**Kick-off: pull-along plush puppy**

Our toy buyers want a soft puppy that a child from three years leads along on a leash. It should seem alive: the child makes the ears and tail move, and sets off sounds, from a handset on the leash. Play is indoors, on hard floors and low tables, with the child kneeling or sitting. Lint and hair will be about.

We plan 100,000 a year.

**What it must do**
- Roll after a gentle pull, follow the leash round corners and stay upright.
- Lift the ears by at least 60 degrees and the tail by at least 40, with one small hand and no more than 25 N.
- Play three short sounds, one at each press. The sound circuit that we already stock needs 4.5 V.
- Let the child take the leash off the dog by hand, with a straight pull of 20 N at most.

**Limits**
- Dog: no more than 260 mm in any direction, ears up or down.
- Handset: within 110 x 100 x 45 mm.
- Everything together: under 300 g.

**Safety**
- EN 71-1: whatever a child can grip must bear a 90 N pull. No loose piece may fit the 31.7 mm small-parts gauge.
- The paws must bear a child who leans on the back with 100 N.
- Batteries must be reached only with a tool.

**Cost**
The factory cost should stay below 7 euros, packed.

**Where it is made**
Our own toy works has moulding shops for plastics, rubber and foam, a press shop, turning, die casting, woodwork, printing, textile cutting and sewing, and electronics assembly. Regular suppliers bring us small motors, gears, springs, magnets, tubing, cord, fillings, fasteners, batteries and speakers.

---

**What the child's hand has to move**

The moving parts are light. An ear flap of 4 g has its centre about 35 mm from its fold, so it needs 0.004 x 9.81 x 35 = 1.4 N mm when level. A 2 g tail at 25 mm needs 0.5 N mm. The hard cases are abuse: 90 N on eyes, nose, paws and leash, and 100 N on the back.

The 260 mm limit settles the ears. The top of the fold stands about 211 mm above the floor and the flap reaches 70 mm from it, so an upright flap would end near 280 mm. The ears therefore hang forward and lift by 70 degrees, to about 230 mm. The tail moves through 45 degrees.

**Air instead of motors**

Three gearmotors could do this: 1.4 N mm at 2 rad/s is only 3 mW. But each needs a gear train that survives a tugged ear, a housing in the stuffing, and wires through a leash that unplugs. The 7 euro aim rules that out. Pull cords would need a hook-up at the plug that a child can remake.

So the child squeezes a bulb. Air goes down the leash and fills a flat bladder in each ear and in the tail. A folded pouch straightens as it fills. An ear's pouch is 16 mm wide between its welds and fills to 10.2 mm across. At 10 kPa it would kink again at π x 0.01 x 5.1³ = 4.2 N mm. I count on three quarters of that, 3.1 N mm against 1.4. The tail's 14 mm pouch gives 2.1 against 0.5.

The bladders are pairs of 0.2 mm PVC films, die-cut and welded. The ears' films are heat-set over the fold, so they help the flap down again. The seam is the hinge. The circuit is closed and has no valves: the bulb recovers and draws the air back.

**How big a squeeze**

The ear pouches hold about 4.4 mL each and the tail's 2.4, together 11 mL. Pressing the air up takes about 3 mL more. A 27 mL bulb that gives up 15 mL covers this. It is 37 mm across, within the handset's 45 mm, and sits between the arms of a C so that fingers reach round it. The bulb shows about 1,300 mm² from the side, so at 10 kPa the air pushes back with 13 N at most; with the wall I expect 20 N.

The bulb is blown from soft PVC, 1.3 mm thick, and is its own return spring. A plunger pump would need a spring and a sliding seal. The plasticiser must be a grade that doesn't migrate into the ABS round it.

**Paws that follow a leash**

Wheels on fixed axles scrub when the leash pulls sideways, so each paw has an 18 mm acetal ball. In a plain seat a ball would rub with about a quarter of its load: 0.5 N for a dog of 2 N, which is about the tow at which I expect it to tip. Each ball therefore runs on two 4 mm acetal rollers with 1.5 mm steel axles. Steel rubs in ABS with about 0.35 of its load, so that cuts the drag to 0.35 x 1.5/4 / cos 35° = 0.16 of the load, or 0.3 N. The balls run dry, because grease would gather lint.

The balls stand 78 mm apart across the dog and 96 mm along it, or 90 on the left, where the forepaw is set back as if in mid-stride. For the same look the right forepaw is tipped by 20°, toes up, and 11° outward. Each runs in a moulded ABS socket, whose 32 mm flange is sewn inside the sole and is too wide for the gauge. A ring with a 17.2 mm opening keeps the ball in. Three screws hold it from below, because hair will get at the rollers and a welded ring would shut it in. In a 90 N pull each screw takes 30 N, and its lug bends at 30 x 2.4 / 4.4 = 16 MPa. Midway between two screws the ring bends by 30 x (13.8 - 7.1) / (2 x sin 60°) = 116 N mm, which is 19 MPa; ABS stands about 40. A pulled ball also wedges the ring open, without friction by 90 x 8.6 / 2.65 = 292 N all round. That isn't in these sums and must be worked out; if the ring doesn't bear it, its wall must be thicker.

If two paws take the whole 100 N, the worst roller is the one on which the tipped paw leans: 50 x sin 55° / sin 70° = 44 N. Each 1.3 mm cheek then bears 22 / (1.3 x 1.5) = 11 MPa. Axles moulded on the rollers would bend at 22 x 0.85 / 0.33 = 57 MPa, close to what acetal stands, so they are hardened steel pins. Running right through a roller, between cheeks 4.7 mm apart, a pin bends at up to 22 x 2.35 / 0.33 = 157 MPa, and such steel stands that at least three times over.

**A body that keeps the hoses open**

Loose fibre shifts and could press a hose flat, so head and trunk have cores of soft polyurethane foam. Together they enclose about 0.9 litre. Solid foam at 150 kg/m³ would weigh 135 g, nearly half of the allowance. Hollow cores with a 7 mm wall come to about 55 g together and leave a chamber for the air lines. Each core is moulded as two halves that close round them. Legs, muzzle and chin are filled with bought fibre.

The coat is 23 plush panels, die-cut flat with a 6 mm allowance, some of them with darts; sewing and stuffing give them their shape.

**Eyes and nose that stay on**

Sewn or glued eyes depend on thread or on a bond to pile. I use barbed posts through the cloth, with one kind of nylon lock washer for both eyes and the nose. At the post's 4.2 mm waist, round its 2 mm bore, 90 N gives 90 / 10.7 = 8.4 MPa. Even trebled by the notches at the barbs that is 25, where ABS stands about 40 and acrylic 60. The eyes are acrylic and the nose ABS.

**The leash and its plug**

A 3 x 5 mm PVC hose carries the air and a polyester braid over it carries the pull. The braid's ends are melted out to flanges and held in ferrules. At the dog a 6 mm spigot enters a socket in the chest, and passes through an O-ring that lies in a groove 4.5 mm behind the socket's mouth. On the plug the ring would lie open whenever the leash is off; here no fingernail gets behind it. The socket therefore has two parts: a cap is cemented in behind the ring. The O-ring settles in a waist of the spigot only 0.05 mm deep, so it both seals and holds. On the plug, sliding in a 6.3 mm bore, I would expect it to hold 15 N. In the socket it is squeezed as much, from 1.5 to 1.1 mm, but slides on 6 mm: 15 x 6 / 6.3 = 14 N. The yellow tag on the plug is the grip.

Inside the dog one tee splits the line to tail and neck, and a second feeds the ears. The hoses to ears and tail have loops of slack, so that a tug doesn't reach a joint.

**The handset**

Two ABS shells with 2 mm walls close on four thread-forming screws. The outline is a paw: three toes round the C. The middle toe anchors the leash. The upper one holds a 20 mm speaker and the lower one three LR44 cells, which give the 4.5 V. The cells take 16.2 mm of an 18.6 mm bay; stamped spring contacts take up the rest.

The button presses a silicone pad with a carbon pill onto the sound board. Two leads run to the speaker and two to the cells. The battery door hooks in at one end and is held by a captive M2 screw at the other.

At 100,000 a year the hard plastic parts that we make are injection moulded. Hoses, braid, balls, axles, O-ring, speaker, cells and screws are bought.

**Building and opening it**

1. Weld the bladders, close the O-ring into the chest socket, cement the air set together and leak-test it on the bench.
2. Press the axles into the rollers. Sew each sole to its leg, then fit socket, rollers and ball, screw on the ring, and fill the leg.
3. Fit eyes and nose, then join muzzle and chin to the face.
4. Close the cores round the air set, draw the coat over them and sew the last seam.
5. Build the leash and lay it, the bulb and the board in the back shell; screw on the front.

Cells are changed through the door, and four screws open the handset. Three screws under each paw free its ball and rollers. Otherwise the dog can't be opened without cutting a seam, not even to change the O-ring, so the leak test matters.

**Check against the brief**

- Volume: met in the choice of processes: moulds, cutting dies and presses. The sewing time is not costed.
- Ears 60 degrees, tail 40: designed for 70 and 45; to be tested.
- Squeeze of 25 N: about 20 N expected; to be tested.
- Rolling, cornering and staying upright: 0.3 N to roll against about 0.5 N to tip; to be tested. Sideways the balls slide along their rollers, are pressed against their rings and drag more, at worst until they skid on the floor. The dog tips that way only where the floor grips them with 39 / 82 = 0.48 of its weight, about twice the quarter that I expect of acetal on a hard floor. The tipped forepaw's ring clears the floor by only 1.6 mm and may catch on a sill; if it does, that paw must be tipped less. The open seats will collect hair. Rollers that it jams would drag like a plain seat, with about the 0.5 N that tips the dog forward, so the ball ring comes off with a screwdriver for cleaning.
- Sounds and 4.5 V: three fresh cells give 4.5 V without load; the sounds, and the sag while they play, are to be tested. The contacts press least on the shortest cells.
- Leash off at 20 N: about 14 N on the tag; to be tested. A pull on the leash itself cocks the plug and takes more.
- Dog within 260 mm: met, about 230 mm high with the ears up, and at most about 240 long, with the ears up and the tail still down.
- Handset within 110 x 100 x 45 mm: met, 95 x 82 x 37 mm.
- Under 300 g: estimated at 237 to 267 g; to be weighed.
- 90 N pull: the posts have ample strength, at 25 MPa against 40. The ball rings bear a pull on themselves twice over, but not yet surely one on the ball, which wedges them open; cloth, seams, bulb and leash joints are to be tested.
- Small parts: the paw flange is too wide for the gauge by 0.3 mm as drawn, to be measured on moulded ones; balls, ball rings, eyes, nose and tag fit it, so they rely on the pull test. The O-ring fits it too, but is shut in the chest socket, behind a 6.3 mm bore. While a ball ring is off for cleaning, the ring, its screws, the ball and the rollers are loose, and an adult must keep them from the child. The same goes for the battery door and above all the button cells, which fit the gauge too, while cells are changed.
- 100 N on the back: the sockets and the steel roller axles bear it, even if two paws take it all; to be tested, as is how far foam and legs give.
- Battery access: met, by the screw.
- 7 euros: not costed. Air drive, shared washers and four equal paws serve it. The steel axles, the twelve ring screws and the socket's second part add a little.

Two compromises remain. The leash is 230 mm long, which suits a kneeling child; a standing one would have to stoop. And the tail falls by its weight alone, with little to spare over the stiffness of its cloth. That stays open until it is tested; if the tail sticks, its tip must be heavier.

design.py (build123d, millimetres) builds the pieces and their assembly, and ends with product, the parts list, where each made piece names the folder of its shop programs. Its other words: bodies: what moves as one, the first standing still; joins: how the copies of a body hold; joints: a tree, each at 0 in the pose drawn; holds_by: the pair that keeps a setting, or hand, or load; flexible: thin and springy; stops: copies that meet at the end of a range; rolls: how it runs on the floor; cables: drawn only; order: each copy with the way it comes from, and how far; show: about six seconds of the product at work; comes_out: pulls right out; along: threaded on before the wire is fixed; bends: pressed aside as the other moves; carries: the load of its use; yearly: how many are made in a year; spec: the ratings, loads, sizes and flows of such a product; drives: what moves each axis. Part 1 of 3:

FILE: design.py
"""Pull-along plush puppy: four ball paws, air-driven ears and tail, and a leash with a pump and sound handset."""

import functools
import math
import random
from bisect import bisect
from collections import namedtuple
from itertools import accumulate, pairwise

from build123d import *


# ---------------------------------------------------------------- plush
# The dog looks along -Y, and +X is its left. The skin is drawn at the top of its pile.
CLOTH = 1  # knitted backing with its pile pressed flat
PILE, TUFT_WIDTH, TUFT_SLOPE, STRAY = 2.6, 3.7, 1.2, 0.2  # the hairs are gathered into pointed tufts
MUZZLE_TUFT, HEAD_TUFT, BODY_TUFT, LIMB_TUFT = 9, 12, 15, 12  # their lengths
STITCH = 2  # spacing of the points that give a stuffed shape
ALLOWANCE = 6  # of cloth beyond each seam

# Rows along Y: y, half width, bottom, top, fullness above and below, height of the widest line.
HEAD_ROWS = [
    (-40, 12, 120, 140, 2, 2, 130),
    (-39.5, 27, 97, 146, 1.8, 2.2, 119),
    (-37.5, 34, 94, 151, 1.6, 2.5, 119),
    (-35, 39, 94, 160, 1.55, 2.5, 122),
    (-33, 46, 94, 174, 2.1, 2.5, 128),
    (-26, 55, 93, 184, 2.4, 2.5, 134),
    (-12, 59, 91, 191, 2.5, 2.3, 135),
    (6, 56, 92, 190, 2.3, 2.2, 135),
    (22, 45, 99, 181, 2.1, 2.2, 137),
    (33, 28, 115, 166, 2, 2, 140),
    (38, 5, 136, 146, 2, 2, 141),
]
MUZZLE_ROWS = [
    (-61, 10, 122, 139, 2, 2, 130.5),
    (-60.3, 15.5, 114, 141, 2.1, 2.2, 127),
    (-58, 22, 107.5, 143.5, 2.2, 2.5, 122),
    (-54, 28, 104, 146, 2.2, 2.7, 119),
    (-48, 32, 103, 147.5, 2.1, 2.8, 118),
    (-42, 33.5, 105, 148, 1.9, 2.8, 118),
    (-38.5, 33, 107, 148, 1.8, 2.8, 118),
]
CHIN_ROWS = [
    (-38.5, 31, 94.8, 122, 3.5, 2.1, 114),
    (-43, 29.5, 94.8, 119, 3.5, 2.1, 112),
    (-48, 25.5, 94.8, 114, 3, 2.1, 107),
    (-52, 20, 95.3, 108.5, 2.6, 2.1, 103),
    (-54.5, 14, 97, 106, 2.3, 2.2, 101.5),
    (-56, 6, 99.5, 103.5, 2.2, 2.2, 101.5),
]
BODY_ROWS = [  # behind the shoulders
    (-24, 12, 68, 94, 2, 2, 81),
    (-22, 26, 54, 98, 2.2, 2.1, 78),
    (-16, 36, 44, 101, 2.3, 2.2, 74),
    (-2, 44, 40, 103, 2.3, 2.4, 71),
    (20, 45, 39, 103, 2.3, 2.4, 70),
    (50, 44, 40, 100, 2.3, 2.4, 68),
    (85, 42, 39, 99, 2.3, 2.4, 67),
    (104, 36, 43, 95, 2.2, 2.3, 68),
    (116, 22, 54, 86, 2, 2, 70),
    (120, 5, 66, 76, 2, 2, 71),
]
# Rows up a leg, about its ball: height, inner side, outer side, front, back.
FORELEG_ROWS = [(10, -17.5, 17.5, -17.5, 17.5), (11.3, -22.5, 21, -21, 21.5), (15, -26.5, 23.8, -24, 26), (20.5, -28, 24.8, -25, 28.5), (27, -27.5, 22, -21.5, 29), (35, -26.5, 16, -16.5, 29), (45, -26.5, 10.5, -14, 30), (54, -29, 8, -14.5, 32)]
HINDLEG_ROWS = [(10, -17.5, 17.5, -17.5, 17.5), (11.5, -20.5, 20.5, -21.5, 20.5), (15, -23, 23, -25, 23), (20.5, -24, 23.5, -27, 23.5), (27, -24, 20.5, -25, 21), (35, -24, 15, -24, 17), (45, -26, 9, -27, 14), (54, -29, 6, -31, 14)]
# An ear rises from the head, folds forward and hangs. Rows from the top of its fold, down the flap in front and down the base behind:
# distance, inner and outer edge, lining and outer side.
FOLD_ROW = (0, -23, 25.5, -4.5, 5.6)
FLAP_ROWS = [FOLD_ROW, (7, -24, 29.5, -4.5, 6.7), (15, -24, 33, -5, 8.5), (27, -22.5, 34, -5.5, 10.5), (41, -21, 30.5, -5.5, 10.5), (54, -19.5, 23, -5, 8.5), (63, -15, 16, -3.5, 6), (68, -6, 6, -1, 3)]
EAR_BASE_ROWS = [FOLD_ROW, (7, -24, 26.5, -4.5, 7.5), (14, -24, 27.5, -5, 10), (34, -24, 29, -6, 12.5), (60, -24, 28, -6, 13.5)]
# Rows inside the tail, from the root: distance, both edges along the root seam, under and outer side. At the root the two plies lie together in one seam.
TAIL_ROWS = [(-1, -11, 11, -1.5, 1.5), (8, -11.5, 11.5, -5, 7), (18, -12, 12, -6, 11), (34, -11, 11, -6, 11), (46, -8, 8, -4, 9), (52, -2, 2, 1, 4)]
EAR_Y, FOLD_R, FOLD_BOW, FLAP_LEAN = -15, 9, 80, 17  # where the fold lies, its radius across and along, and the degrees by which the flap stands off
EAR_ROOT, EAR_RISE, EAR_SEAM = (39.5, EAR_Y, 160.5), 32, 65  # the face on which an ear is sewn, its slope, and the seam's length
# Both ears are cut to one pattern, and are drawn as the limp knit lies: the middle and the slope of the fold, the flap's swing to the side,
# how far it spreads and hangs, and how far the base leans in, has slipped down the head and sags.
Droop = namedtuple("Droop", "x z slope swing spread hang lean slip sag")
EAR_DROOP = {1: Droop(59, 198, 6, -2, 0.96, 0.98, 17, -3, -0.2), -1: Droop(55, 187, -3, 17, 1.06, 0.84, 2, 8, 0.15)}

MUZZLE_SEAM, FACE_SEAM, THROAT_SEAM = MUZZLE_ROWS[-1][0], -23, 114
CHEST_SEAM, FLANK_SEAM = -8, 72
NECK_Z, NECK_Y = 97, 12
TRACK, WHEELBASE, FRONT_Y = 78, 96, -2
TOES_UP, PAW_ROLL, STRIDE, SWAY = 20, 11, 6, 2.5
HIP_SLOPE, HIP_RAKE, HIP_AT = 0.95, 0.25, (-13, 8)  # the face on which a leg is sewn to the body
HIP_R, SHOULDER = 27, 20  # the size of that face, and how far round its seam a leg draws the trunk's cloth out

TAIL_ROOT, TAIL_RISE, TAIL_TWIST = (0, 106, 87), 52, 30
EAR_LIFT, TAIL_DROP = 70, 45
EYE_X, EYE_Y, EYE_Z, EYE_SPLAY = 26.3, -32.5, 135.5, 25
NOSE_Z = 130.5
TAG_Z = 82.5
NOSE_Y, CHEST_Y = MUZZLE_ROWS[0][0], BODY_ROWS[0][0]
SOLE_Z, ANKLE_Z = 11, 16
FOREPAW_SAG, HINDPAW_SAG = {1: (0, 0.5, 6, 4), -1: (7.5, -2, 0, -1)}, (1.5, 1.5, 1.5, 1.5)  # the stuffing bellies a sole out round its ring: inside, in front, outside and behind
MOUTH_Y, MOUTH_Z, MOUTH_SLOPE = -55, 109.5, 22  # the mouth rises toward its corners
LIP_ROUND, CLEFT, CLEFT_W = 5, 2, 14  # the lips roll into the mouth, and a cleft parts the upper one
TONGUE_W, TONGUE_OUT, TONGUE_IN = 13, 3.5, 12
STUFFING_HOLE = 12
CORE_WALL, CORE_INSET = 7, 2  # the foam cores: their wall, and how deep they lie under the skin
EYE_ROOM_X, EYE_ROOM_R = 17, 9.5  # the groove in which an eye's washer lies
LABEL, LABEL_R, LABEL_Y = (14, 20, 0.5), 1, 124

# ---------------------------------------------------------------- eyes and nose
DRAFT = 1
VESTIGE, GATE_FLAT = 0.5, 0.35  # room for the mark of a gate, and the flat that makes it in a round seat
EYE_D, PUPIL_D, EYE_HIGH, IRIS_HIGH, IRIS_FLOOR = 19, 13, 5.2, 2.8, 1.2
SQUINT, IRIS_LIP = 1.6, 1.2  # the pupil sits toward the nose
IRIS_FOOT_D, IRIS_FOOT = 17.5, 0.6  # it keeps the rim and its gate off the cloth
NOSE_W, NOSE_H, NOSE_DEEP, NOSE_WALL = 21, 15, 7.5, 2
NOSTRIL_D, NOSTRIL_X, NOSTRIL_Y = 4.4, 4.2, -1
POST_D, POST_NECK, POST_CORE, POST_BARB, POST_BARBS = 5.5, 4.4, 2, 1.6, 2
POST_HOLE = 5  # punched in the cloth smaller than the post, which the knit then grips
WASHER_D, WASHER_T, WASHER_HIGH, WASHER_MOUTH = 17, 1.6, 6.5, 8
FINGERS, FINGER_T, WASHER_SLIT = 4, 1, 1
NIP = 0.25  # by which a lock washer or a ball ring squeezes the cloth
SHEAR = 0.3  # the interference of a shear joint, for an ultrasonic weld

# ---------------------------------------------------------------- ball paws
BALL_D, BALL_PLAY, BALL_MOUTH = 18, 0.3, 17.2
CUP_D, CUP_LIP, RING_D, RING_Z = 24, 1.2, 22, 5.4
LUG_D, LUG_R, LUG_Z, LUG_BOSS = 5, 13.8, 7.6, 6  # lugs on the ring's side take its screws, and bosses on the socket's flange their threads
LUGS = [Rot(0, 0, angle) * Pos(LUG_R, 0) for angle in (60, 180, 300)]  # between the flange's stitches, and off the lowest side of the tipped paw
BARREL_D, BARREL_Z, ROOF, ROOF_R = 20.8, 8, 1.4, 0.6
FLANGE_D, FLANGE_T, FLANGE_STITCHES = 32, 1.5, 12  # too wide for the small-parts cylinder of EN 71-1
ROLLER_D, ROLLER_W, ROLLER_ANGLE, AXLE_D, AXLE_LONG, AXLE_PLAY, CHEEK_T = 4, 3, 35, 1.5, 8, 0.2, 1.3
SOLE_HOLE = BARREL_D + 0.2
ROLLER_Y = (BALL_D + ROLLER_D) / 2 * math.sin(math.radians(ROLLER_ANGLE))
ROLLER_Z = (BALL_D + ROLLER_D) / 2 * math.cos(math.radians(ROLLER_ANGLE)) + BALL_D / 2
ROOF_Z, CUP_Z = ROLLER_Z + ROLLER_D / 2 + 0.4, SOLE_Z - CLOTH + NIP

# ---------------------------------------------------------------- air lines
HOSE_D, HOSE_BORE = 5, 3
BARB_NOSE, BARB_CREST, BARB_SHANK, BARB_BORE, BARB_LONG = 2.7, 3.7, 3.2, 1.4, 6
HUB_D, HUB_LONG, ARM_BORE, STEM_PAST = 4.5, 3, 1.3, 0.8  # the bore of a tee's stem runs on past its middle
PIN_DRAFT = 0.5
BRANCH_LONG = HUB_LONG + 1 + BARB_LONG
FILM, FILM_R, FILM_HOLE, TAB_W = 0.2, 1, 4, 10
PORT_D, PORT_T, PORT_BODY_D, PORT_BORE, PORT_HOSE_Z, PORT_Y, PORT_TAIL_D = 12, 1.1, 5, 2.4, 3.8, -8, 3.6
BLADDER_R, FOLD_TURN = 11.5, 180 - FLAP_LEAN  # an ear's bladder is heat-set in this bend, close under the crest of the fold
Bladder = namedtuple("Bladder", "width margin start end tip")  # flat, with its weld margins; from where it folds: its start, the pouch's end and the tab's end
EAR_BLADDER, TAIL_BLADDER = Bladder(24, 4, -18, 44, 52), Bladder(18, 2, -16, 27, 49.3)
ROOT_GAP = 3  # the slit that is left open in a seam for a bladder; the knit parts further as the bladder fills
PRESSURE = 0.01  # MPa, from a squeeze of about 20 N on the bulb
FORK_AT = (0, 16, 122)
TEE_AT = (0, NECK_Y, TAG_Z)
EAR_HOSE_WAY = [(22, 13, 118), (27, 3, 116), (26, -8, 125), (25, -7, 140)]  # loops of slack, so that a pull on an ear or the tail reaches no joint
HOSE_HOLE, EAR_HOLE_X = 10, 7  # by which a hose passes cloth or foam, and its place along an ear's root seam
TAIL_HOSE_WAY = [(13, 42, 78), (24, 60, 68), (10, 78, 60)]
NECK_HOLE, TAIL_HOLE = 20, 22  # the fork and the rolled-up ear bladders pass through the first; the tail's bladder lies in the second

# ---------------------------------------------------------------- coupling and leash
TAG_D, TAG_T, TAG_RECESS_D, TAG_RECESS, TAG_BOSS = 24, 2.8, 15.5, 1.1, 2
SPIGOT_D, SPIGOT_LONG, SPIGOT_BORE, SPIGOT_PLAY = 6, 8.5, 2.2, 0.3
ORING_BORE, ORING_CORD, ORING_Z, GROOVE_D, GROOVE_W = 5.5, 1.5, -4.5, 8.2, 1.9  # its groove lies deep in the socket, where no fingernail gets behind it
DETENT = 0.05  # the O-ring settles in a waist of the spigot this deep
SOCKET_D, SOCKET_NOSE, SOCKET_FLANGE_D, SOCKET_FLANGE_T, SOCKET_END = 9, 1, 20, 1.5, -9.5
SEAL_D, CAP_Z = 10.6, -7.5  # behind its flange the socket widens round the O-ring, and ends on its cap
ANCHOR, ANCHOR_T, ANCHOR_R, SEW_HOLE = 22, 1, 4, 1.6
SOCKET_HOLE = SOCKET_D + 0.2
PLUG_BARB_Z, PLUG_BORE_TOP, PLUG_END, PLUG_HOSE_Y, PLUG_HEAD_D = 7, 11, 12.7, -8.2, 9
PLUG_WEB_T, PLUG_WEB_HALF, PLUG_FLARE = 3, 4.2, 2.5  # a web and a flared neck brace the plug against a pull between tag and leash
LEASH_D = 7
FERRULE_D, FERRULE_NOSE, FERRULE_LONG, FERRULE_BITE, SHOULDER_D, SHOULDER_T = 11, 9, 5, 0.15, 9, 2.4
BRAID_BEAD_D, BRAID_BEAD = 8.6, 1  # each end of the braid is cut hot and melted out to a flange
# The leash loops from the tag to the handset in 230 mm, and tows the dog from the hand of a child who kneels or plays at a table.
LEASH_WAY = [(-2, -31, 47), (-8, -32, 22), (-10.5, -46, 10.5), (-9, -49, 10), (10.5, -54.5, 7.5), (40.5, -47.5, 7), (56, -25.5, 13.5), (64, -25.5, 32), (65, -24, 52), (64, -20, 56.5)]
PUMP_WAY = [(-37, 6), (-23, 29.5)]  # of the hose inside the handset

# ---------------------------------------------------------------- handset
# About the middle of the C: X toward the ends of its arms, Y across the toes, Z out of the slotted face.
HANDSET = Plane((77, 54, 39.6), x_dir=(0.2, 0.93, -0.31), z_dir=(0.945, -0.1, 0.31))
HALF, WALL, FACE, EDGE_R = 9, 2, 2.2, 1.3
FLOOR_R = 1  # between floor and wall
C_INNER, C_OUTER, ARM_SIDE, ARM_END, ARM_R = 25.5, 42, 38.5, 10, (2.6, 4.5)
TOE_R, TOE_RING, TOE_ANGLE, VALLEY_R = 16.5, 47, 41, 1
TOE_PAD_R, TOE_PAD_DEEP, TOE_PAD_MARGIN, TOE_PAD_BLEND = 13, 0.9, 1.2, 0.7
RIM_BLEND = 0.9  # the toes' faces sweep up to the foot of the rim
RIM_T, RIM_INSET, RIM_PEG_D = 1.6, 0.3, 2.6
RIM_PEGS = [(-34, 0), (3, 32), (3, -32)]
SLOT_W, SLOT_Y, SLOT_PITCH = 1.9, 14.3, 5.5
SLOT_ENDS = [(-36.5, -29.5), (-44, -23.5), (-46, -23.5), (-43.5, -30)]
LEASH_SLIT = (1.3, 6.5)
LIP_T, LIP_HIGH, LIP_PLAY, RIB = 0.9, 1.2, 0.15, 1.2
SCREWS = [(-36, 40), (-49, -8.5), (-19.4, 24.6), (-15.5, -29.5)]
SCREW_D, SCREW_LONG, SCREW_Z, PILOT_D, BOSS_D, WELL_D, TOWER_D, TOWER_FLOOR = 2.3, 8, -5.8, 1.8, 5, 4.9, 7.4, 1.4
SPEAKER_AT, SPEAKER_D, SPEAKER_T = (-34, 25.5), 20, 3.5
# Half of the soft bulb that the hand squeezes: radius, and distance from its middle.
BULB_BELLY = [(18.5, 0), (17.8, 6), (16, 11.5), (13.8, 15.5)]
BULB_STEPS = [(12.6, 15.9), (10.8, 18.8), (9.6, 19.2), (7.6, 22.4), (5, 24)]
BULB_WALL, BULB_NECK_D, BULB_BEAD_D, BULB_BEAD = 1.3, 10, 12, 1.6
BULB_BORE = BULB_NECK_D - 2 * BULB_WALL
BULB_SEAM, BULB_TURN = 0.2, 35  # the ridge at its mould's parting, and where that lies
BULB_END = C_INNER + WALL + BULB_BEAD + 0.1
PUMP_FLANGE_D, PUMP_HOSE_Y, PUMP_BODY_D, PUMP_SPIGOT = 11, 33.2, 5, 5
BUTTON_X, BUTTON_CAP, BUTTON_OUT, BUTTON_TRAVEL = -1.5, (12, 5), 1.4, 0.9
BUTTON_FLANGE, BUTTON_LEG_X, BUTTON_LEG_D = (14, 7.4, 1.2), 5.8, 1.6
PAD_SIDE, PAD_HIGH, PAD_BASE, PAD_KEY_D, PAD_PIN, PAD_PIN_D = 9, 3, 0.8, 3.6, 3.4, 1.3
PAD_GAP = 0.55  # the key closes after this much of the button's travel
PILL_D, PILL_T = 3, 0.5
BOARD = (18, 13, 1)
BOARD_WIRES = [(-6.6, 4.6), (-6.6, 2.1), (-6.6, -2.1), (-6.6, -4.6)]  # speaker twice, plus, minus
BOARD_Y = -ARM_SIDE + WALL + BUTTON_FLANGE[2] + PAD_HIGH + 0.07  # the wall leans in by its draft
# The cell bay lies in the lower toe: X outward through that toe, Y along the cells
BAY = Rot(0, 0, 180 + TOE_ANGLE)
CELL_D, CELL_H, CELLS, CELL_Z = 11.6, 5.4, 3, -1.4  # IEC LR44
BAY_W, BAY_HALF, BAY_END, BAY_TOP, CRADLE_Z = 12, 9.3, 2, 4.6, 4.5
DOOR_FROM, DOOR_TO, DOOR_W, DOOR_R, DOOR_T, DOOR_SLIDE, DOOR_PLAY = 33.5, 57.3, 20.4, 5.5, 1.6, 1.7, 0.15
DOOR_SCREW_X, HOOK_W, HOOK_T, NUT_Z, NUT_FLATS, NUT_BOSS_D = 37, 9, 1.1, -3.2, 4, 7
NUT_T, KEEPER_D, KEEPER_T = 1.6, 4, 0.5
DOOR_SCREW_D, DOOR_SCREW_LONG, DOOR_THREAD, DOOR_WAIST = 2, 8, 2.6, 1.5
CONTACT_W, CONTACT_T, CONTACT_R, CONTACT_TOP, CONTACT_HOLE, CONTACT_HOLE_UP = 5, 0.2, 0.8, 4.3, 1.2, 4.6
CONTACT_FREE = 8  # degrees by which the leaf springs out when the cells are gone
CONTACT_LEGS, CONTACT_BENDS = (8, 9, 1.8), (90, 83, 33)  # tag, leaf and tip; and the three bends
CONTACT_PLAY, CONTACT_SLOT, CONTACT_RIB_Z, CONTACT_LEAD_IN = 0.1, (1.1, 3.2), -1.4, 0.8  # the tag stands in a slot between the bay's end wall and a rib
CONTACT_PLACES = [Pos(TOE_RING, 0) * Rot(0, 0, angle) for angle in (90, -90)]


# ================================================================ where things sit
def sided(point, side):
    return (side * point[0], *point[1:])


def ear_plane(side):
    """At an ear's root: Z out of the head, X along the root seam, Y backward from the fold."""
    return Plane(Pos(sided(EAR_ROOT, side)) * Rot(0, side * (90 - EAR_RISE), 0))


def fold_plane(side):
    """In the middle of an ear's fold: X along it, Z up."""
    droop = EAR_DROOP[side]
    return Plane(Pos(side * droop.x, EAR_Y, droop.z) * Rot(0, -side * droop.slope, 0))


def eye_plane(side):
    """At the pupil; X points away from the nose."""
    cos, sin = math.cos(math.radians(EYE_SPLAY)), math.sin(math.radians(EYE_SPLAY))
    return Plane((side * EYE_X, EYE_Y, EYE_Z), x_dir=(side * cos, sin, 0), z_dir=(side * sin, -cos, 0))


def iris_plane(side):
    return Plane(eye_plane(side).location * Pos(SQUINT, 0))


def paw_place(side, hind):
    """On the floor under a paw's ball."""
    pose = Pos() if hind else Pos(0, STRIDE) if side > 0 else Rot(-TOES_UP, -PAW_ROLL, 0)
    return Pos(side * TRACK / 2, FRONT_Y + WHEELBASE * hind, BALL_D / 2) * pose * Pos(0, 0, -BALL_D / 2)


def hip_plane(side, hind):
    """Z points from the body into the leg."""
    way = -1 if hind else 1
    origin = (side * (TRACK / 2 + HIP_AT[0]), FRONT_Y + WHEELBASE * hind + way * HIP_AT[1], FORELEG_ROWS[-1][0])
    return Plane(origin, z_dir=(side * HIP_SLOPE, -way * HIP_RAKE, -1))


TAIL_PLANE = Plane(Pos(TAIL_ROOT) * Rot(TAIL_RISE - 90, 0, 0) * Rot(0, 0, 180 + TAIL_TWIST))
NOSE_PLANE = Plane((0, NOSE_Y, NOSE_Z), x_dir=(1, 0, 0), z_dir=(0, -1, 0))
MOUTH_PLACE = Pos(0, MOUTH_Y, MOUTH_Z) * Rot(MOUTH_SLOPE, 0, 0)
CHEST_PLANE = Plane((0, CHEST_Y, TAG_Z), x_dir=(1, 0, 0), z_dir=(0, -1, 0))
PAWS = [(1, False), (-1, False), (1, True), (-1, True)]


# ================================================================ stuffed shapes, as rings of points
def dot(a, b):
    return a[0] * b[0] + a[1] * b[1] + a[2] * b[2]


def cross(a, b):
    return (a[1] * b[2] - a[2] * b[1], a[2] * b[0] - a[0] * b[2], a[0] * b[1] - a[1] * b[0])


def moved(point, way, by):
    return (point[0] + way[0] * by, point[1] + way[1] * by, point[2] + way[2] * by)


def unit(way):
    return moved((0, 0, 0), way, 1 / math.hypot(*way))


def ease(t):
    t = min(max(t, 0), 1)
    return t * t * (3 - 2 * t)


def give(over, soft):
    """How far stuffing yields where it stands over a limit, with an edge as round as soft."""
    return over if over > soft else max(over + soft, 0) ** 2 / (4 * soft)


def placing(place):
    """Takes points from a place's own frame out of it."""
    frame = Plane(place)
    origin, *axes = map(tuple, (frame.origin, frame.x_dir, frame.y_dir, frame.z_dir))
    return lambda point: moved(origin, mixed(axes, point), 1)


def height_over(plane):
    origin, normal = tuple(plane.origin), tuple(plane.z_dir)
    return lambda point: dot(moved(point, origin, -1), normal)


def even(rows):
    """Rows at even steps, on curves that pass through the given ones and never overshoot them."""
    steps = [math.hypot(b[0] - a[0], max(abs(v - u) for u, v in zip(a[1:5], b[1:5]))) for a, b in zip(rows, rows[1:])]
    rates = [[(v - u) / h for u, v in zip(a, b)] for a, b, h in zip(rows, rows[1:], steps)]
    slopes = [rates[0], *([2 * p * q / (p + q) if p * q > 0 else 0 for p, q in zip(a, b)] for a, b in zip(rates, rates[1:])), rates[-1]]
    ends, count, out = [0, *accumulate(steps)], round(sum(steps) / STITCH), []
    for s in (i * ends[-1] / count for i in range(count + 1)):
        k = min(bisect(ends, s), len(steps)) - 1
        t, h = (s - ends[k]) / steps[k], steps[k]
        out.append([a + (b - a) * ease(t) + h * t * (1 - t) * (p * (1 - t) - q * t) for a, b, p, q in zip(rows[k], rows[k + 1], slopes[k], slopes[k + 1])])
    return out


def spaced(line, count):
    """count + 1 points at even steps along a line of points."""
    run = [0, *accumulate(map(math.dist, line, line[1:]))]
    spots = [(min(bisect(run, s := run[-1] * k / count), len(line) - 1) - 1, s) for k in range(count + 1)]
    return [moved(line[i], moved(line[i + 1], line[i], -1), (s - run[i]) / (run[i + 1] - run[i])) for i, s in spots]


def outline_of(row, pose):
    """Points round a row (t, u0, u1, v0, v1, fullness above, fullness below, widest line); pose(u, v, t) puts each in its place."""
    t, u0, u1, v0, v1, above, below, mid = row
    outline = []
    for k in range(20, 381, 2):
        c, s = math.sin(math.radians(k)), -math.cos(math.radians(k))
        full, high = (above, v1 - mid) if s > 0 else (below, mid - v0)
        reach = (abs(c) ** full + abs(s) ** full) ** (-1 / full)
        outline.append(pose((u0 + u1) / 2 + (u1 - u0) / 2 * c * reach, mid + high * s * reach, t))
    return outline


def rings(rows, pose):
    """Evenly spaced rings of points through the rows."""
    girth = max(math.pi * (r[2] - r[1] + r[4] - r[3]) / 2 for r in rows)
    sections = [spaced(outline_of(row, pose), round(girth / STITCH))[:-1] for row in even(rows)]
    count = round(max(sum(map(math.dist, line, line[1:])) for line in zip(*sections)) / STITCH)
    return [list(ring) for ring in zip(*(spaced(line, count) for line in zip(*sections)))]


def relaxed(grid, times):
    """Cloth rounds off every sharp crease."""
    for _ in range(times):
        inner = [[tuple((2 * p + a + b + c + d) / 6 for p, a, b, c, d in zip(point, ring[j - 1], ring[(j + 1) % len(ring)], before[j], after[j])) for j, point in enumerate(ring)] for before, ring, after in zip(grid, grid[1:], grid[2:])]
        grid = [grid[0], *inner, grid[-1]]
    return grid


def oval(rows, full=2.2):
    return [(*row, full, full, (row[3] + row[4]) / 2) for row in rows]


def along_y(rows):
    """A head or trunk that is the same on both sides."""
    return grown(relaxed(rings([(y, -half, half, *rest) for y, half, *rest in rows], lambda u, v, t: (-u, t, v)), 5), -CLOTH)


def pressed(grid, plane, soft, radius=200, blend=1):
    """The stuffing gives way where a neighbour presses it back to the plane, with an edge as round as soft."""
    origin, normal = tuple(plane.offset(-CLOTH).origin), tuple(plane.z_dir)

    def yielded(point):
        over = dot(moved(point, origin, -1), normal)
        return moved(point, normal, -give(over, soft) * ease((radius + blend - math.dist(moved(point, normal, -over), origin)) / blend))

    return [[yielded(point) for point in ring] for ring in grid]


def normals(grid):
    last = len(grid) - 1
    return [[unit(cross(moved(ring[(j + 1) % len(ring)], ring[j - 1], -1), moved(grid[min(i + 1, last)][j], grid[max(i - 1, 0)][j], -1))) for j in range(len(ring))] for i, ring in enumerate(grid)]


def grown(grid, by):
    """The shape with every side moved out; its two end rings stay flat."""
    out = [[moved(point, way, by) for point, way in zip(*pair)] for pair in zip(grid, normals(grid))]
    for end, sign in ((0, -1), (-1, 1)):
        a, b, c = (grid[end][k * len(grid[end]) // 3] for k in range(3))
        axis = unit(cross(moved(b, a, -1), moved(c, a, -1)))
        out[end] = [moved(point, axis, sign * by - dot(moved(point, a, -1), axis)) for point in out[end]]
    return out


def drawn(grid, seams):
    """The cloth is drawn out to the seams by which the limbs are sewn on, so that they flow out of it."""
    ways = normals(grid)
    cloth = [pair for ring in zip(grid, ways) for pair in zip(*ring)]
    nearest = [(stitch, *min(cloth, key=lambda pair: math.dist(pair[0], stitch))) for line in seams for stitch in line[::3]]
    pulls = [(point, max(dot(moved(stitch, point, -1), way), 0)) for stitch, point, way in nearest]

    def pull(point):
        shares = [(ease(1 - apart / SHOULDER), by) for foot, by in pulls if (apart := math.dist(point, foot)) < SHOULDER - 0.1]
        return max(shares)[0] * sum(share ** 4 * by for share, by in shares) / sum(share ** 4 for share, _ in shares) if shares else 0

    return [[moved(point, way, pull(point)) for point, way in zip(*ring)] for ring in zip(grid, ways)]


def shorn(*patches):
    """No pile within a radius of each line (start, end, radius), and the full pile 5 further on."""
    lines = [(tuple(a), moved(tuple(b), tuple(a), -1), radius) for a, b, radius in patches]

    def trim(point):
        nearest = ((moved(a, run, min(max(dot(moved(point, a, -1), run) / (dot(run, run) or 1), 0), 1)), radius) for a, run, radius in lines)
        return min(ease((math.dist(point, foot) - radius) / 5) for foot, radius in nearest)

    return trim


def spot(plane, radius):
    return plane.origin, plane.origin, radius


def seam(plane, half, radius):
    return plane.origin - plane.x_dir * half, plane.origin + plane.x_dir * half, radius


def mixed(points, weights):
    return tuple(sum(weight * point[axis] for point, weight in zip(points, weights)) for axis in range(3))


def sample(grid, along, around):
    """The point that lies these shares of the way along the shape and round it."""
    u, v = along * (len(grid) - 1), around % 1 * len(grid[0])
    i, j = min(int(u), len(grid) - 2), int(v)
    return mixed([ring[k % len(ring)] for ring in grid[i:i + 2] for k in (j, j + 1)], [a * b for a in (1 + i - u, u - i) for b in (1 + j - v, v - j)])


Coat = namedtuple("Coat", "filling inner outer")  # each is its facets and its two flat ends


def lacing(near, far, points):
    """The shortest zigzag between two hoops, as pairs of their knots."""
    best, slack = {(0, 0): (0, ())}, 0.04 + 1 / min(len(near), len(far))
    for i in range(len(near) + 1):
        for j in range(len(far) + 1):
            before = [best[step] for step in ((i - 1, j), (i, j - 1)) if step in best]
            if before and abs(i / len(near) - j / len(far)) < slack:
                pair, (length, pairs) = (near[i % len(near)], far[j % len(far)]), min(before)
                best[i, j] = length + math.dist(points[pair[0]], points[pair[1]]), (*pairs, pair)
    return [(near[0], far[0]), *best[len(near), len(far)][1]]


def laced(hoops, points):
    """Diamonds (left, back, right, front): the gap between two knots of a hoop, and the knots that face it in the hoops on either side."""
    steps = [step for near, far in zip(hoops, hoops[1:]) for step in pairwise(lacing(near, far, points))]
    front, back = {a: b for (a, b), (c, _) in steps if a != c}, {b: a for (a, b), (_, d) in steps if b != d}
    return [(left, back.get(left), right, front.get(left)) for hoop in hoops for left, right in pairwise([*hoop, hoop[0]])]


def facing(a, b, c):
    return unit(cross(moved(b, a, -1), moved(c, a, -1)))


def stuffed(grid, length, trim, nap=1, seats=(), seams=()):
    """A coat of diamond tufts over a stuffed shape, their tips leaning along it by nap. trim(point) is 0 where the pile is shorn
    or lies under a neighbour; under a seat (plane, radius) the cloth is clamped flat, and its knots fall on the seams that they cross."""
    chance, base = random.Random(1), grown(grid, 0)
    last, shares, hoops = round(2 * len(grid) * STITCH / length), {}, []
    for i in range(last + 1):
        ring = base[round(i / last * (len(base) - 1))]
        count = round(math.sqrt(sum(map(math.dist, ring, ring[1:])) * len(ring) * STITCH) / TUFT_WIDTH)  # finer where the shape narrows
        hoops.append([(i, j) for j in range(count)])
        shares |= {(i, j): ((i + chance.uniform(-STRAY, STRAY) / 2 * (0 < i < last)) / last, (j + i % 2 / 2 + chance.uniform(-STRAY, STRAY)) / count) for j in range(count)}
    points = {knot: sample(base, *share) for knot, share in shares.items()}
    for line, hoop in ((line, hoop) for line in seams for hoop in hoops):
        stitches = [min((math.dist(points[knot], stitch), stitch) for stitch in line) for knot in hoop]
        points |= {knot: stitch for j, (knot, (apart, stitch)) in enumerate(zip(hoop, stitches)) if apart < min(0.7 * TUFT_WIDTH, stitches[j - 1][0], stitches[(j + 1) % len(hoop)][0])}
    pile = {knot: trim(point) * (0 < knot[0] < last) for knot, point in points.items()}
    halves = {(left, back, right, front): [half for half in ((left, right, front), (right, left, back)) if half[2]] for left, back, right, front in laced(hoops, points)}
    bed, ways, clamped = [half for pair in halves.values() for half in pair], dict.fromkeys(points, (0, 0, 0)), {}
    for plane, radius in seats:
        origin, normal = tuple(plane.offset(-CLOTH).origin), tuple(plane.z_dir)
        for knot in {knot for half in bed if any(math.dist(point, origin) < radius for point in spaced([points[k] for k in (*half, half[0])], 12)) for knot in half}:
            points[knot], clamped[knot], pile[knot] = moved(points[knot], normal, -dot(moved(points[knot], origin, -1), normal)), normal, 0
    for half in bed:
        ways |= {knot: moved(ways[knot], facing(*map(points.get, half)), 1) for knot in half}
    ways = {knot: mixed([way], [1 / dot(way, clamped[knot])]) if knot in clamped else unit(way) for knot, way in ways.items()}
    rise, facets, sharp = {}, [], {}
    for hoop in (hoops[0][::-1], hoops[-1]):  # the ends stay flat, and the cloth rounds their sharp edges
        axis = facing(*(points[hoop[k * len(hoop) // 3]] for k in range(3)))
        sharp |= {knot: ways[knot] for knot in hoop if dot(axis, ways[knot]) < -0.15}
        ways |= {knot: moved(axis, moved(ways[knot], axis, -dot(axis, ways[knot])), 0.8) for knot in hoop}
    for diamond, pair in halves.items():
        left, back, right, front = diamond
        high, lean = PILE * min(math.dist(points[left], points[right]) / TUFT_WIDTH, 1), chance.uniform(0.25, 0.45)
        rise[left] = high * pile[left] * chance.uniform(0, 0.25)
        if len(pair) < 2 or min(pile[left], pile[right]) < 0.1:
            facets += pair
            continue
        around, weights = (left, right, front if nap > 0 else back), ((1 - lean) / 2, (1 - lean) / 2, lean)
        tip, way, edges = mixed([points[k] for k in around], weights), unit(mixed([ways[k] for k in around], weights)), list(pairwise([*diamond, left]))
        room = min(dot(cross(unit(moved(points[b], points[a], -1)), moved(tip, points[a], -1)), way) for a, b in edges)  # from the tip to the nearest edge
        if room < 0.3:
            facets += pair
            continue
        points[diamond], ways[diamond] = tip, way
        rise[diamond] = min(high, TUFT_SLOPE * room) * chance.uniform(0.35, 1) * min(pile[left], pile[right])
        facets += [(a, b, diamond) for a, b in edges]

    def side(triangles, height, edges):
        rim = {key: moved(points[key], ways[key], height(key)) for key in points}
        spots = rim | {knot: moved(points[knot], way, height(knot)) for knot, way in edges.items()}
        bevels = [facet for hoop in (hoops[0][::-1], hoops[-1]) for a, b in pairwise([*hoop, hoop[0]]) for facet in ([spots[a], spots[b], rim[b]], [spots[a], rim[b], rim[a]]) if len(set(facet)) == 3]
        return [[spots[key] for key in facet] for facet in triangles] + bevels, [[rim[knot] for knot in hoops[i]] for i in (0, last)]

    return Coat(side(bed, lambda key: -0.1, {}), side(facets, rise.get, {}), side(facets, lambda key: rise[key] + CLOTH, sharp))


FACE_PLANE = Plane((0, MUZZLE_SEAM, NOSE_Z), z_dir=(0, -1, 0))
NAPE_PLANE, WITHERS_PLANE = Plane((0, 0, NECK_Z), z_dir=(0, 0, -1)), Plane((0, 0, NECK_Z))
TAG_WAY = Plane((0, MUZZLE_SEAM, CHIN_ROWS[0][2]), z_dir=(0, 0, -1))  # the tag slides out under the chin


def off_faces(planes):
    """No pile on the flat faces where neighbours are sewn on, and the full pile close beside them."""
    heights = [height_over(plane) for plane in planes]
    return lambda point: min(ease((-height(point) - CLOTH - 0.3) / 2.5) for height in heights)


@functools.cache
def head_form():
    grid = pressed(along_y(HEAD_ROWS), TAG_WAY, 0.5)
    patches, faces = [spot(NAPE_PLANE, 32), ((0, CHEST_Y, TAG_WAY.origin.Z), TAG_WAY.origin, 5)], off_faces([FACE_PLANE])
    for side in (1, -1):
        grid = pressed(relaxed(pressed(grid, iris_plane(side), 0.5, 11, 7), 1), ear_plane(side), 1)
        patches += [seam(Plane(ear_plane(side).location * Pos(0, FOLD_R + 4)), 26, 10), seam(Plane(ear_plane(side).location * Pos(0, -FOLD_R - 3)), 20, 4), (iris_plane(side).origin, iris_plane(side).offset(6).origin, 10.5)]
    trim = shorn(*patches)
    grid = pressed(pressed(grid, FACE_PLANE, 0.3), NAPE_PLANE, 1.5, 36, 8)
    return stuffed(grid, HEAD_TUFT, lambda point: trim(point) * faces(point), seats=[(iris_plane(side), EYE_D / 2 + 1) for side in (1, -1)])


def mouth_z(x, y, lip):
    """The upper (1) and the lower lip (-1) meet on a slope, and part for the tongue."""
    return MOUTH_Z + (min(y, MUZZLE_SEAM - LIP_ROUND) - MOUTH_Y) * math.tan(math.radians(MOUTH_SLOPE)) + lip * 0.4 * CLOTH * ease((TONGUE_W - abs(x)) / 4)


@functools.cache
def muzzle_form():
    def lipped(u, v, y):
        cleft = CLEFT * ease(1 - 2 * abs(u) / CLEFT_W) * ease((NOSE_Z - NOSE_H / 2 - v) / 4) * ease((MUZZLE_SEAM - y - 6) / 8)
        return -u, y + cleft, v + give(mouth_z(u, y, 1) - v, LIP_ROUND) + cleft

    grid = grown(relaxed(rings([(y, -half, half, *rest) for y, half, *rest in MUZZLE_ROWS], lipped), 1), -CLOTH)
    trim, faces = shorn(spot(NOSE_PLANE, 8.5)), off_faces([Plane(MOUTH_PLACE * Rot(180, 0, 0)), Plane(FACE_PLANE.origin, z_dir=(0, 1, 0))])
    return stuffed(grid, MUZZLE_TUFT, lambda point: trim(point) * faces(point))


@functools.cache
def chin_form():
    rows = [(-y, -half, half, *rest) for y, half, *rest in CHIN_ROWS]
    grid = grown(relaxed(rings(rows, lambda u, v, t: (u, -t, v - give(v - mouth_z(u, -t, -1), LIP_ROUND))), 1), -CLOTH)
    return stuffed(grid, MUZZLE_TUFT, off_faces([Plane(MOUTH_PLACE), Plane(FACE_PLANE.origin, z_dir=(0, 1, 0)), TAG_WAY]), nap=-1)


@functools.cache
def body_form():
    seams = [list(map(placing(paw_place(*paw)), grown(leg_shape(*paw), CLOTH)[-1])) for paw in PAWS]
    grid = pressed(pressed(drawn(along_y(BODY_ROWS), seams), WITHERS_PLANE, 1.5), TAIL_PLANE, 1)
    for paw in PAWS:
        grid = pressed(grid, hip_plane(*paw), 0.2, HIP_R, SHOULDER)
    trim = shorn(spot(WITHERS_PLANE, 27), ((0, CHEST_Y, TAG_Z), (0, CHEST_Y, TAG_Z - 3), 10), seam(TAIL_PLANE, 8, 6))
    hips, flanks = off_faces([hip_plane(*paw) for paw in PAWS]), shorn(*(spot(hip_plane(*paw), HIP_R + 2) for paw in PAWS))
    return stuffed(grid, BODY_TUFT, lambda point: trim(point) * max(hips(point), flanks(point)), seams=seams)


@functools.cache
def leg_shape(side, hind):
    """Over its own sole; the rings tilt on the way up until the last lies on the hip."""
    rows = [(z, *sorted((side * inner, side * outer)), front, back) for z, inner, outer, front, back in (HINDLEG_ROWS if hind else FORELEG_ROWS)]
    hip, from_world = hip_plane(side, hind), placing(paw_place(side, hind).inverse())
    origin, normal, top = tuple(hip.origin), tuple(hip.z_dir), rows[-1][0]
    sole, seat, depths = rows[0][0], rows[0][4], HINDPAW_SAG if hind else FOREPAW_SAG[side]

    def sag(u, v, z):
        depth = sum(deep * max(way, 0) ** 2 for deep, way in zip(depths, (-side * u, -v, side * u, v))) / (u * u + v * v)
        return depth * ease((math.hypot(u, v) - seat - 0.5) / 6) * ease(1 - (z - sole) / ANKLE_Z)

    def lean(u, v, z):
        x, y, share = side * TRACK / 2 + u, FRONT_Y + WHEELBASE * hind + v, ease((z - ANKLE_Z) / (top - ANKLE_Z))
        upper = from_world((x, y, z - dot((x - origin[0], y - origin[1], 0), normal) / normal[2]))
        return mixed([(u + SWAY * (not hind) * ease((z - sole) / (ANKLE_Z - sole)), v, z - sag(u, v, z)), upper], [1 - share, share])

    return grown(relaxed(rings(oval(rows, 2.1), lean), 1), -CLOTH)


@functools.cache
def leg_form(side, hind):
    height, to_world = height_over(hip_plane(side, hind)), placing(paw_place(side, hind))
    return stuffed(leg_shape(side, hind), LIMB_TUFT, lambda point: ease((math.dist(point, (0, 0, SOLE_Z)) - FLANGE_D / 2 - 2) / 5) * ease((height(to_world(point)) - CLOTH) / 2.5), nap=-1)


def over_fold(u, v, t, turn):
    """Cloth that runs from the top of the fold through so many degrees, and straight on: how far out and up it is, and how far past the bend."""
    angle = min(t / FOLD_R, math.radians(turn))
    past = t - FOLD_R * angle
    bow = u * u / (2 * FOLD_BOW) * ease(1 - past / (4 * FOLD_R))
    return (FOLD_R + v) * math.sin(angle) + past * math.cos(angle), (FOLD_R + v) * math.cos(angle) - past * math.sin(angle) - bow, past


def ear_rows(rows, way):
    return oval([(t, *sorted((way * inner, way * outer)), lining, pile) for t, inner, outer, lining, pile in rows], 2.3)


def flap_shape(side):
    """About the middle of the fold."""
    droop = EAR_DROOP[side]

    def limp(u, v, t):
        out, up, past = over_fold(u, v, t - (1 - droop.hang) * over_fold(u, v, t, 90 - FLAP_LEAN)[2], 90 - FLAP_LEAN)
        return u * droop.spread + side * past * math.tan(math.radians(droop.swing)), -out, up

    return grown(relaxed(rings(ear_rows(FLAP_ROWS, side), limp), 1), -CLOTH)


@functools.cache
def flap_form(side):
    to_world, height = placing(fold_plane(side).location), height_over(ear_plane(side))
    return stuffed(flap_shape(side), LIMB_TUFT, lambda point: ease((-point[1] - 1.5) / 2.5) * ease((height(to_world(point)) - 1) / 3))


def ear_base_shape(side):
    """About the root. Behind the fold it sweeps down and inward, and ends open on the head."""
    droop, from_fold = EAR_DROOP[side], placing(ear_plane(side).location.inverse() * fold_plane(side).location)
    down, bend = moved(from_fold((0, 0, -1)), from_fold((0, 0, 0)), -1), FOLD_R * math.pi / 2
    hanging = moved(from_fold((side * math.tan(math.radians(droop.swing / 3)), 0, -1)), from_fold((0, 0, 0)), -1)
    end, inner, outer, *_ = EAR_BASE_ROWS[-1]

    def limp(u, v, t):
        out, up, _ = over_fold(u, v, min(t, bend), 90)
        share, across = max(t - bend, 0) / (end - bend), (-side * u - inner) / (outer - inner)
        top = from_fold((-u * droop.spread - side * droop.lean * (1 - across / 2) * ease(t / bend), out, up))
        root = (side * (EAR_SEAM * (across - 0.5) + droop.slip), out, -2 * CLOTH)
        knee = moved(top, hanging, dot(moved(root, top, -1), down) * (0.5 + (0.5 + droop.sag) * across))
        return mixed([top, knee, root], [(1 - share) ** 2, 2 * share * (1 - share), share ** 2])

    return grown(relaxed(rings(ear_rows(EAR_BASE_ROWS, -side), limp), 1), -CLOTH)


@functools.cache
def ear_base_form(side):
    return stuffed(ear_base_shape(side), LIMB_TUFT, lambda point: ease((point[1] - 1.5) / 2.5) * ease(point[2] / 3), nap=-1)


@functools.cache
def tail_form():
    return stuffed(rings(oval(TAIL_ROWS, 2.6), lambda *point: point), LIMB_TUFT, lambda point: ease((point[2] - 2) / 14))


# ================================================================ plush pieces
UP = (Align.CENTER, Align.CENTER, Align.MIN)
DOWN = (Align.CENTER, Align.CENTER, Align.MAX)
FAR = 250


def flat(corners):
    return Face(Wire.make_polygon(corners))


def solid_of(side):
    facets, ends = side
    return Solid(Shell([flat(corners) for corners in (*facets, *ends)]))


@functools.cache
def skin(form, *which):
    """A whole skin, from its inner and its outer side; the two meet round an eyelet in its first end."""
    faces, eyelets = [], []
    for facets, (first, last) in form(*which)[1:]:
        end = flat(first)
        middle = eyelets[0].arc_center.project_to_plane(Plane(end)) if eyelets else end.center()
        eyelets.append(Edge.make_circle(1, Plane(middle, z_dir=eyelets[0].normal() if eyelets else end.normal_at())))
        faces += [*map(flat, facets), Face(end.outer_wire(), [Wire([eyelets[-1]])]), flat(last)]
    return Solid(Shell([*faces, Face.make_surface_from_curves(*eyelets)]))


def eyelet(plane, diameter):
    return plane * Circle(diameter / 2).face()


def ear_hole(side):
    return Plane(ear_plane(side).location * Pos(side * EAR_HOLE_X, BLADDER_R + PORT_HOSE_Z))


def fold_slit(way):
    """In the flat end of a flap (-1) or a base (1). The fold seam is stitched across both margins of the bladder that lies in it."""
    return Plane.XZ.offset(-way * CLOTH) * Pos(0, FOLD_R) * Rectangle(EAR_BLADDER.width, 2 * (BLADDER_R + FILM - FOLD_R)).face()


def turned_in(rows, bottom, top):
    """The edge of muzzle and chin is turned in by the allowance, and lies on the face."""
    half = max(row[1] for row in rows) - 2 * ALLOWANCE
    return Plane.XZ.offset(CLOTH - MUZZLE_SEAM) * Pos(0, (bottom + top) / 2) * SlotOverall(2 * half, top - bottom - 2 * ALLOWANCE).face()


NECK_PLANE = Plane((0, NECK_Y, NECK_Z))
LEGS = ["Left foreleg", "Right foreleg", "Left hind leg", "Right hind leg"]
SOLES = ["Left front sole", "Right front sole", "Left hind sole", "Right hind sole"]
CORNER_Z = mouth_z(TONGUE_W, MUZZLE_SEAM, 1)  # of the mouth
ALL = (-FAR, FAR)

# Each panel is die-cut flat with its allowance; a right one is its left fellow's mirror image.
# Each panel: its stuffed shape, the seams that bound it in X, Y and Z, the way it faces, and the openings punched that way.
PANELS = {
    "Muzzle": ((muzzle_form,), ALL, ALL, ALL, "-Y", [eyelet(NOSE_PLANE, POST_HOLE)]),
    "Chin": ((chin_form,), ALL, ALL, ALL, "-Y", []),
    "Face": ((head_form,), ALL, (-FAR, FACE_SEAM), ALL, "-Y", [eyelet(FACE_PLANE, STUFFING_HOLE), *(eyelet(eye_plane(side).offset(-CLOTH / 2), POST_HOLE) for side in (1, -1))]),
    "Left head side": ((head_form,), (0, FAR), (FACE_SEAM, FAR), (THROAT_SEAM, FAR), "+X", [eyelet(ear_hole(1), HOSE_HOLE)]),
    "Right head side": ((head_form,), (-FAR, 0), (FACE_SEAM, FAR), (THROAT_SEAM, FAR), "-X", [eyelet(ear_hole(-1), HOSE_HOLE)]),
    "Throat": ((head_form,), ALL, (FACE_SEAM, FAR), (-FAR, THROAT_SEAM), "-Z", [eyelet(NECK_PLANE, NECK_HOLE)]),
    "Chest": ((body_form,), ALL, (-FAR, CHEST_SEAM), ALL, "-Y", [eyelet(CHEST_PLANE, SOCKET_HOLE)]),
    "Back": ((body_form,), ALL, (CHEST_SEAM, FAR), (FLANK_SEAM, FAR), "+Z", [eyelet(NECK_PLANE, NECK_HOLE), TAIL_PLANE * Rectangle(TAIL_BLADDER.width + 2, ROOT_GAP).face()]),
    "Belly": ((body_form,), ALL, (CHEST_SEAM, FAR), (-FAR, FLANK_SEAM), "-Z", []),
    **{leg: ((leg_form, *paw), ALL, ALL, (ANKLE_Z, FAR), "+Z", []) for leg, paw in zip(LEGS, PAWS)},
    **{sole: ((leg_form, *paw), ALL, ALL, (-FAR, ANKLE_Z), "-Z", [eyelet(Plane.XY.offset(SOLE_Z), SOLE_HOLE), *(eyelet(Plane(lug * Pos(0, 0, SOLE_Z)), SCREW_D + 0.3) for lug in LUGS)]) for sole, paw in zip(SOLES, PAWS)},
    "Left ear base": ((ear_base_form, 1), ALL, ALL, (0, FAR), "+Y", []),
    "Right ear base": ((ear_base_form, -1), ALL, ALL, (0, FAR), "+Y", []),
    "Left ear flap": ((flap_form, 1), ALL, ALL, ALL, "-Y", []),
    "Right ear flap": ((flap_form, -1), ALL, ALL, ALL, "-Y", []),
    "Tail top": ((tail_form,), ALL, (0, FAR), (0, FAR), "+Y", []),
    "Tail underside": ((tail_form,), ALL, (-FAR, 0), (0, FAR), "-Y", []),
}
# Panels that are sewn up to a sleeve, and what stays open inside their turned-in edge
MOUTHS = {
    "Muzzle": turned_in(MUZZLE_ROWS, CORNER_Z, MUZZLE_ROWS[-1][3]),
    "Chin": turned_in(CHIN_ROWS, CHIN_ROWS[0][2], CORNER_Z),
    **{f"{hand} ear flap": fold_slit(-1) for hand in ("Left", "Right")},
    **{f"{hand} ear base": ear_plane(side).location.inverse() * fold_plane(side).location * fold_slit(1) for hand, side in (("Left", 1), ("Right", -1))},
}
# Darts and closing seams: the plane that each lies in (normal, level), and the way along which it opens, from where
DARTS = {
    "Muzzle": [((1, 0, 0), 0, (0, 0, -1), -120), ((0, 0, 1), 120, (1, 0, 0), 18), ((0, 0, 1), 120, (-1, 0, 0), 18)],
    "Chin": [((0, 0, 1), 104, (1, 0, 0), 12), ((0, 0, 1), 104, (-1, 0, 0), 12)],
    "Face": [((1, 0, 0), 0, (0, 0, -1), -110)],
    "Chest": [((1, 0, 0), 0, (0, 0, -1), -62)],
    "Belly": [((1, 0, 0), 0, (0, 1, 0), 95)],
    "Left foreleg": [((0, 1, 0), 4, (-1, 0, 0), 0)],
    "Left hind leg": [((0, 1, 0), 0, (-1, 0, 0), 0)],
    "Tail top": [((1, 0, 0), 0, (0, 0, 1), 30)],
}
TWO_PLY = {"Left ear flap": flap_shape, "Left ear base": ear_base_shape}  # an outer ply and a lining, sewn together along both edges
WAYS = {"+X": (1, 0, 0), "-X": (-1, 0, 0), "+Y": (0, 1, 0), "-Y": (0, -1, 0), "+Z": (0, 0, 1), "-Z": (0, 0, -1)}


def make_panel(name):
    form, xs, ys, zs, way, openings = PANELS[name]
    with BuildPart() as panel:
        add(skin(*form))
        with Locations((xs[0], ys[0], zs[0])):
            Box(xs[1] - xs[0], ys[1] - ys[0], zs[1] - zs[0], align=Align.MIN, mode=Mode.INTERSECT)
        for opening in openings:
            extrude(opening, amount=8, dir=WAYS[way], both=True, mode=Mode.SUBTRACT)
        if name in MOUTHS:
            extrude(MOUTHS[name], amount=2 * CLOTH, both=True, mode=Mode.SUBTRACT)
    return max(panel.solids(), key=lambda solid: solid.volume)  # the offcuts fall away


def make_tongue():
    with BuildPart() as tongue:
        with BuildSketch():
            with Locations((0, TONGUE_W / 2 - TONGUE_OUT)):
                Circle(TONGUE_W / 2)
                Rectangle(TONGUE_W, TONGUE_IN + TONGUE_OUT - TONGUE_W / 2, align=(Align.CENTER, Align.MIN))
        extrude(amount=CLOTH / 2, both=True)
    return tongue.part


def make_label():
    with BuildPart() as label:
        with BuildSketch():
            RectangleRounded(*LABEL[:2], LABEL_R)
        extrude(amount=LABEL[2])
    return label.part


def make_anchor():
    with BuildPart() as anchor:
        with BuildSketch():
            RectangleRounded(ANCHOR, ANCHOR, ANCHOR_R)
            Circle(SOCKET_HOLE / 2, mode=Mode.SUBTRACT)
        extrude(amount=ANCHOR_T)
    return anchor.part


# ================================================================ eyes and nose
def turned(*points):
    """Revolves the outline (radius, height) about Z."""
    with BuildPart() as body:
        with BuildSketch(Plane.XZ):
            Polygon(*points, align=None)
        revolve(axis=Axis.Z)
    return body.part


WASHER_Z = NIP - CLOTH
POST_CATCH = WASHER_Z - WASHER_HIGH - 0.02
POST_END = POST_CATCH - POST_BARBS * POST_BARB


def barbed_post(top):
    """It passes the cloth, and the lock washer ratchets over its barbs until the cloth is nipped."""
    neck, full = POST_NECK / 2, POST_D / 2
    barbs = [point for z in (POST_CATCH - k * POST_BARB for k in range(POST_BARBS)) for point in ((full, z), (full, z - 0.3), (neck - 0.1, z - POST_BARB))]
    core = [(POST_CORE / 2, POST_END), (POST_CORE / 2 - 0.1, top - 1), (0, top - 1)]
    return turned((0, top), (full + 0.06, top), (full, -CLOTH), (full, POST_CATCH + 2.5), (neck, POST_CATCH), *barbs, *core)


def make_eye():
    with BuildPart() as eye:
        with BuildSketch(Plane.XZ):
            with BuildLine():
                Polyline((0, EYE_HIGH), (0, IRIS_FLOOR), (PUPIL_D / 2, IRIS_FLOOR), (PUPIL_D / 2 - 0.03, IRIS_HIGH))
                TangentArc((0, EYE_HIGH), (PUPIL_D / 2 - 0.03, IRIS_HIGH), tangent=(1, 0))
            make_face()
        revolve(axis=Axis.Z)
        split(bisect_by=Plane.YZ.offset(GATE_FLAT - PUPIL_D / 2))
        add(barbed_post(IRIS_FLOOR))
    return eye.part


def make_iris():
    """The glitter cup into which an eye is cemented."""
    seat, top = PUPIL_D / 2 + 0.15, PUPIL_D / 2 + IRIS_LIP
    with BuildPart() as iris:
        for height, share in ((IRIS_FOOT, 1), (0.65 * IRIS_HIGH, 0.7), (IRIS_HIGH, 0)):
            with BuildSketch(Plane.XY.offset(height)), Locations((share * SQUINT, 0)):
                Circle(top + share * (EYE_D / 2 - top))
        loft()
        with Locations((SQUINT, 0)):
            Cylinder(IRIS_FOOT_D / 2, IRIS_FOOT, align=UP)
        with Locations((0, 0, IRIS_FLOOR)):
            Cylinder(seat, IRIS_HIGH, align=UP, mode=Mode.SUBTRACT)
        Hole(POST_D / 2 + 0.15)
    return iris.part


def nose_dome(inset):
    """Broad above and pointed below."""
    w, h, deep = NOSE_W / 2 - inset, NOSE_H / 2 - inset, NOSE_DEEP - inset
    outline = [(w * math.sin(a) * (1 + 0.14 * math.cos(a)), h * math.cos(a)) for a in (k * math.pi / 6 for k in range(12))]
    turns = [math.radians(a) for a in (10, 22, 34, 46, 58, 70, 80, 87)]
    with BuildPart() as dome:
        for turn in turns:
            share = math.cos(turn) / math.cos(turns[0])
            with BuildSketch(Plane.XY.offset(deep * (math.sin(turn) - math.sin(turns[0])) / (1 - math.sin(turns[0])))):
                with BuildLine():
                    Spline(*[(x * share, y * share) for x, y in outline], periodic=True)
                make_face()
        loft()
    return dome.part


def nostrils():
    return [Pos(side * NOSTRIL_X, NOSTRIL_Y, NOSE_DEEP + 0.6) * Solid.make_sphere(NOSTRIL_D / 2 + 0.4) for side in (1, -1)]


def make_nose():
    with BuildPart() as nose:
        add(nose_dome(0))
        with Locations((0, 0, -0.8)):
            add(nose_dome(NOSE_WALL), mode=Mode.SUBTRACT)
        add(nostrils(), mode=Mode.SUBTRACT)
        add(barbed_post(NOSE_DEEP - NOSE_WALL - 0.4))
    return nose.part


def washer_funnel():
    return turned((0, 0), (WASHER_MOUTH / 2, 0), (POST_NECK / 2 + 0.03, -WASHER_HIGH), (0, -WASHER_HIGH))


def make_lock_washer():
    """A safety washer: a closed ring bears on the cloth, and the fingers of its cone lean against the barb, so that a pull drives them into the neck.
    They bend 3% on their way on; at 90 N they bear 14 MPa and the ring 31."""
    tip, foot = POST_NECK / 2 + FINGER_T, WASHER_MOUTH / 2 + FINGER_T - 0.4
    with BuildPart() as washer:
        add(turned((0, 0), (WASHER_D / 2, 0), (WASHER_D / 2, -WASHER_T), (foot, -WASHER_T), (tip, -WASHER_HIGH), (0, -WASHER_HIGH)))
        add(washer_funnel(), mode=Mode.SUBTRACT)
        with BuildSketch(Plane.XY.offset(-WASHER_T)), PolarLocations(foot / 2 + 0.5, FINGERS):
            Rectangle(foot, WASHER_SLIT)
        extrude(amount=WASHER_T - WASHER_HIGH, taper=-DRAFT, mode=Mode.SUBTRACT)
    return washer.part


# ================================================================ ball paws, drawn over the floor
def make_paw_socket():
    """Its flange is sewn on the sole inside the leg, and its barrel comes out through the sole. Two cheeks under the roof carry the rollers."""
    seat, barrel, flange, top = BALL_D / 2 + BALL_PLAY, BARREL_D / 2, FLANGE_D / 2, ROOF_Z + ROOF
    cheek = ROLLER_W / 2 + AXLE_PLAY + CHEEK_T / 2
    with BuildPart() as cheeks:
        with BuildSketch(Plane.XY.offset(ROOF_Z)), Locations((cheek, 0), (-cheek, 0)):
            Rectangle(CHEEK_T, 2 * seat)
        extrude(amount=ROLLER_Z - AXLE_D - ROOF_Z, taper=PIN_DRAFT)
        with BuildSketch(Plane.YZ), Locations(*[(side * ROLLER_Y, ROLLER_Z - (AXLE_PLAY + AXLE_D) / 2) for side in (1, -1)]):
            SlotCenterToCenter(AXLE_D, AXLE_D + AXLE_PLAY, rotation=90)
        extrude(amount=seat, both=True, mode=Mode.SUBTRACT)
        with Locations((0, 0, BALL_D / 2)):
            Sphere(seat - 0.05, mode=Mode.SUBTRACT)
    with BuildPart() as socket:
        add(turned((0, ROOF_Z), (seat - 0.15, ROOF_Z), (seat, BARREL_Z), (barrel - 0.04, BARREL_Z), (barrel, SOLE_Z),
                   (flange, SOLE_Z), (flange, SOLE_Z + FLANGE_T), (barrel + 0.6, SOLE_Z + FLANGE_T), (barrel, SOLE_Z + FLANGE_T + 0.6), (barrel - 0.15, top), (0, top)))
        fillet(socket.edges().group_by(Axis.Z)[-1], ROOF_R + barrel - seat)
        add(cheeks.part)
        fillet(socket.edges().filter_by_position(Axis.Z, ROOF_Z - 0.01, ROOF_Z + 0.01), ROOF_R)
        with Locations(*[lug * Pos(0, 0, SOLE_Z) for lug in LUGS]):  # for the ring's screws
            Cone(BOSS_D / 2 + 0.05, BOSS_D / 2 - 0.05, LUG_BOSS, align=UP)
            Box(LUG_R - BARREL_D / 2 + 0.3, RIB, LUG_BOSS, align=(Align.MAX, Align.CENTER, Align.MIN))
            Cone(PILOT_D / 2 + 0.04, PILOT_D / 2 - 0.06, LUG_BOSS - 1, align=UP, mode=Mode.SUBTRACT)
        with PolarLocations(flange - 2.5, FLANGE_STITCHES, start_angle=180 / FLANGE_STITCHES):
            Hole(SEW_HOLE / 2)
    return socket.part
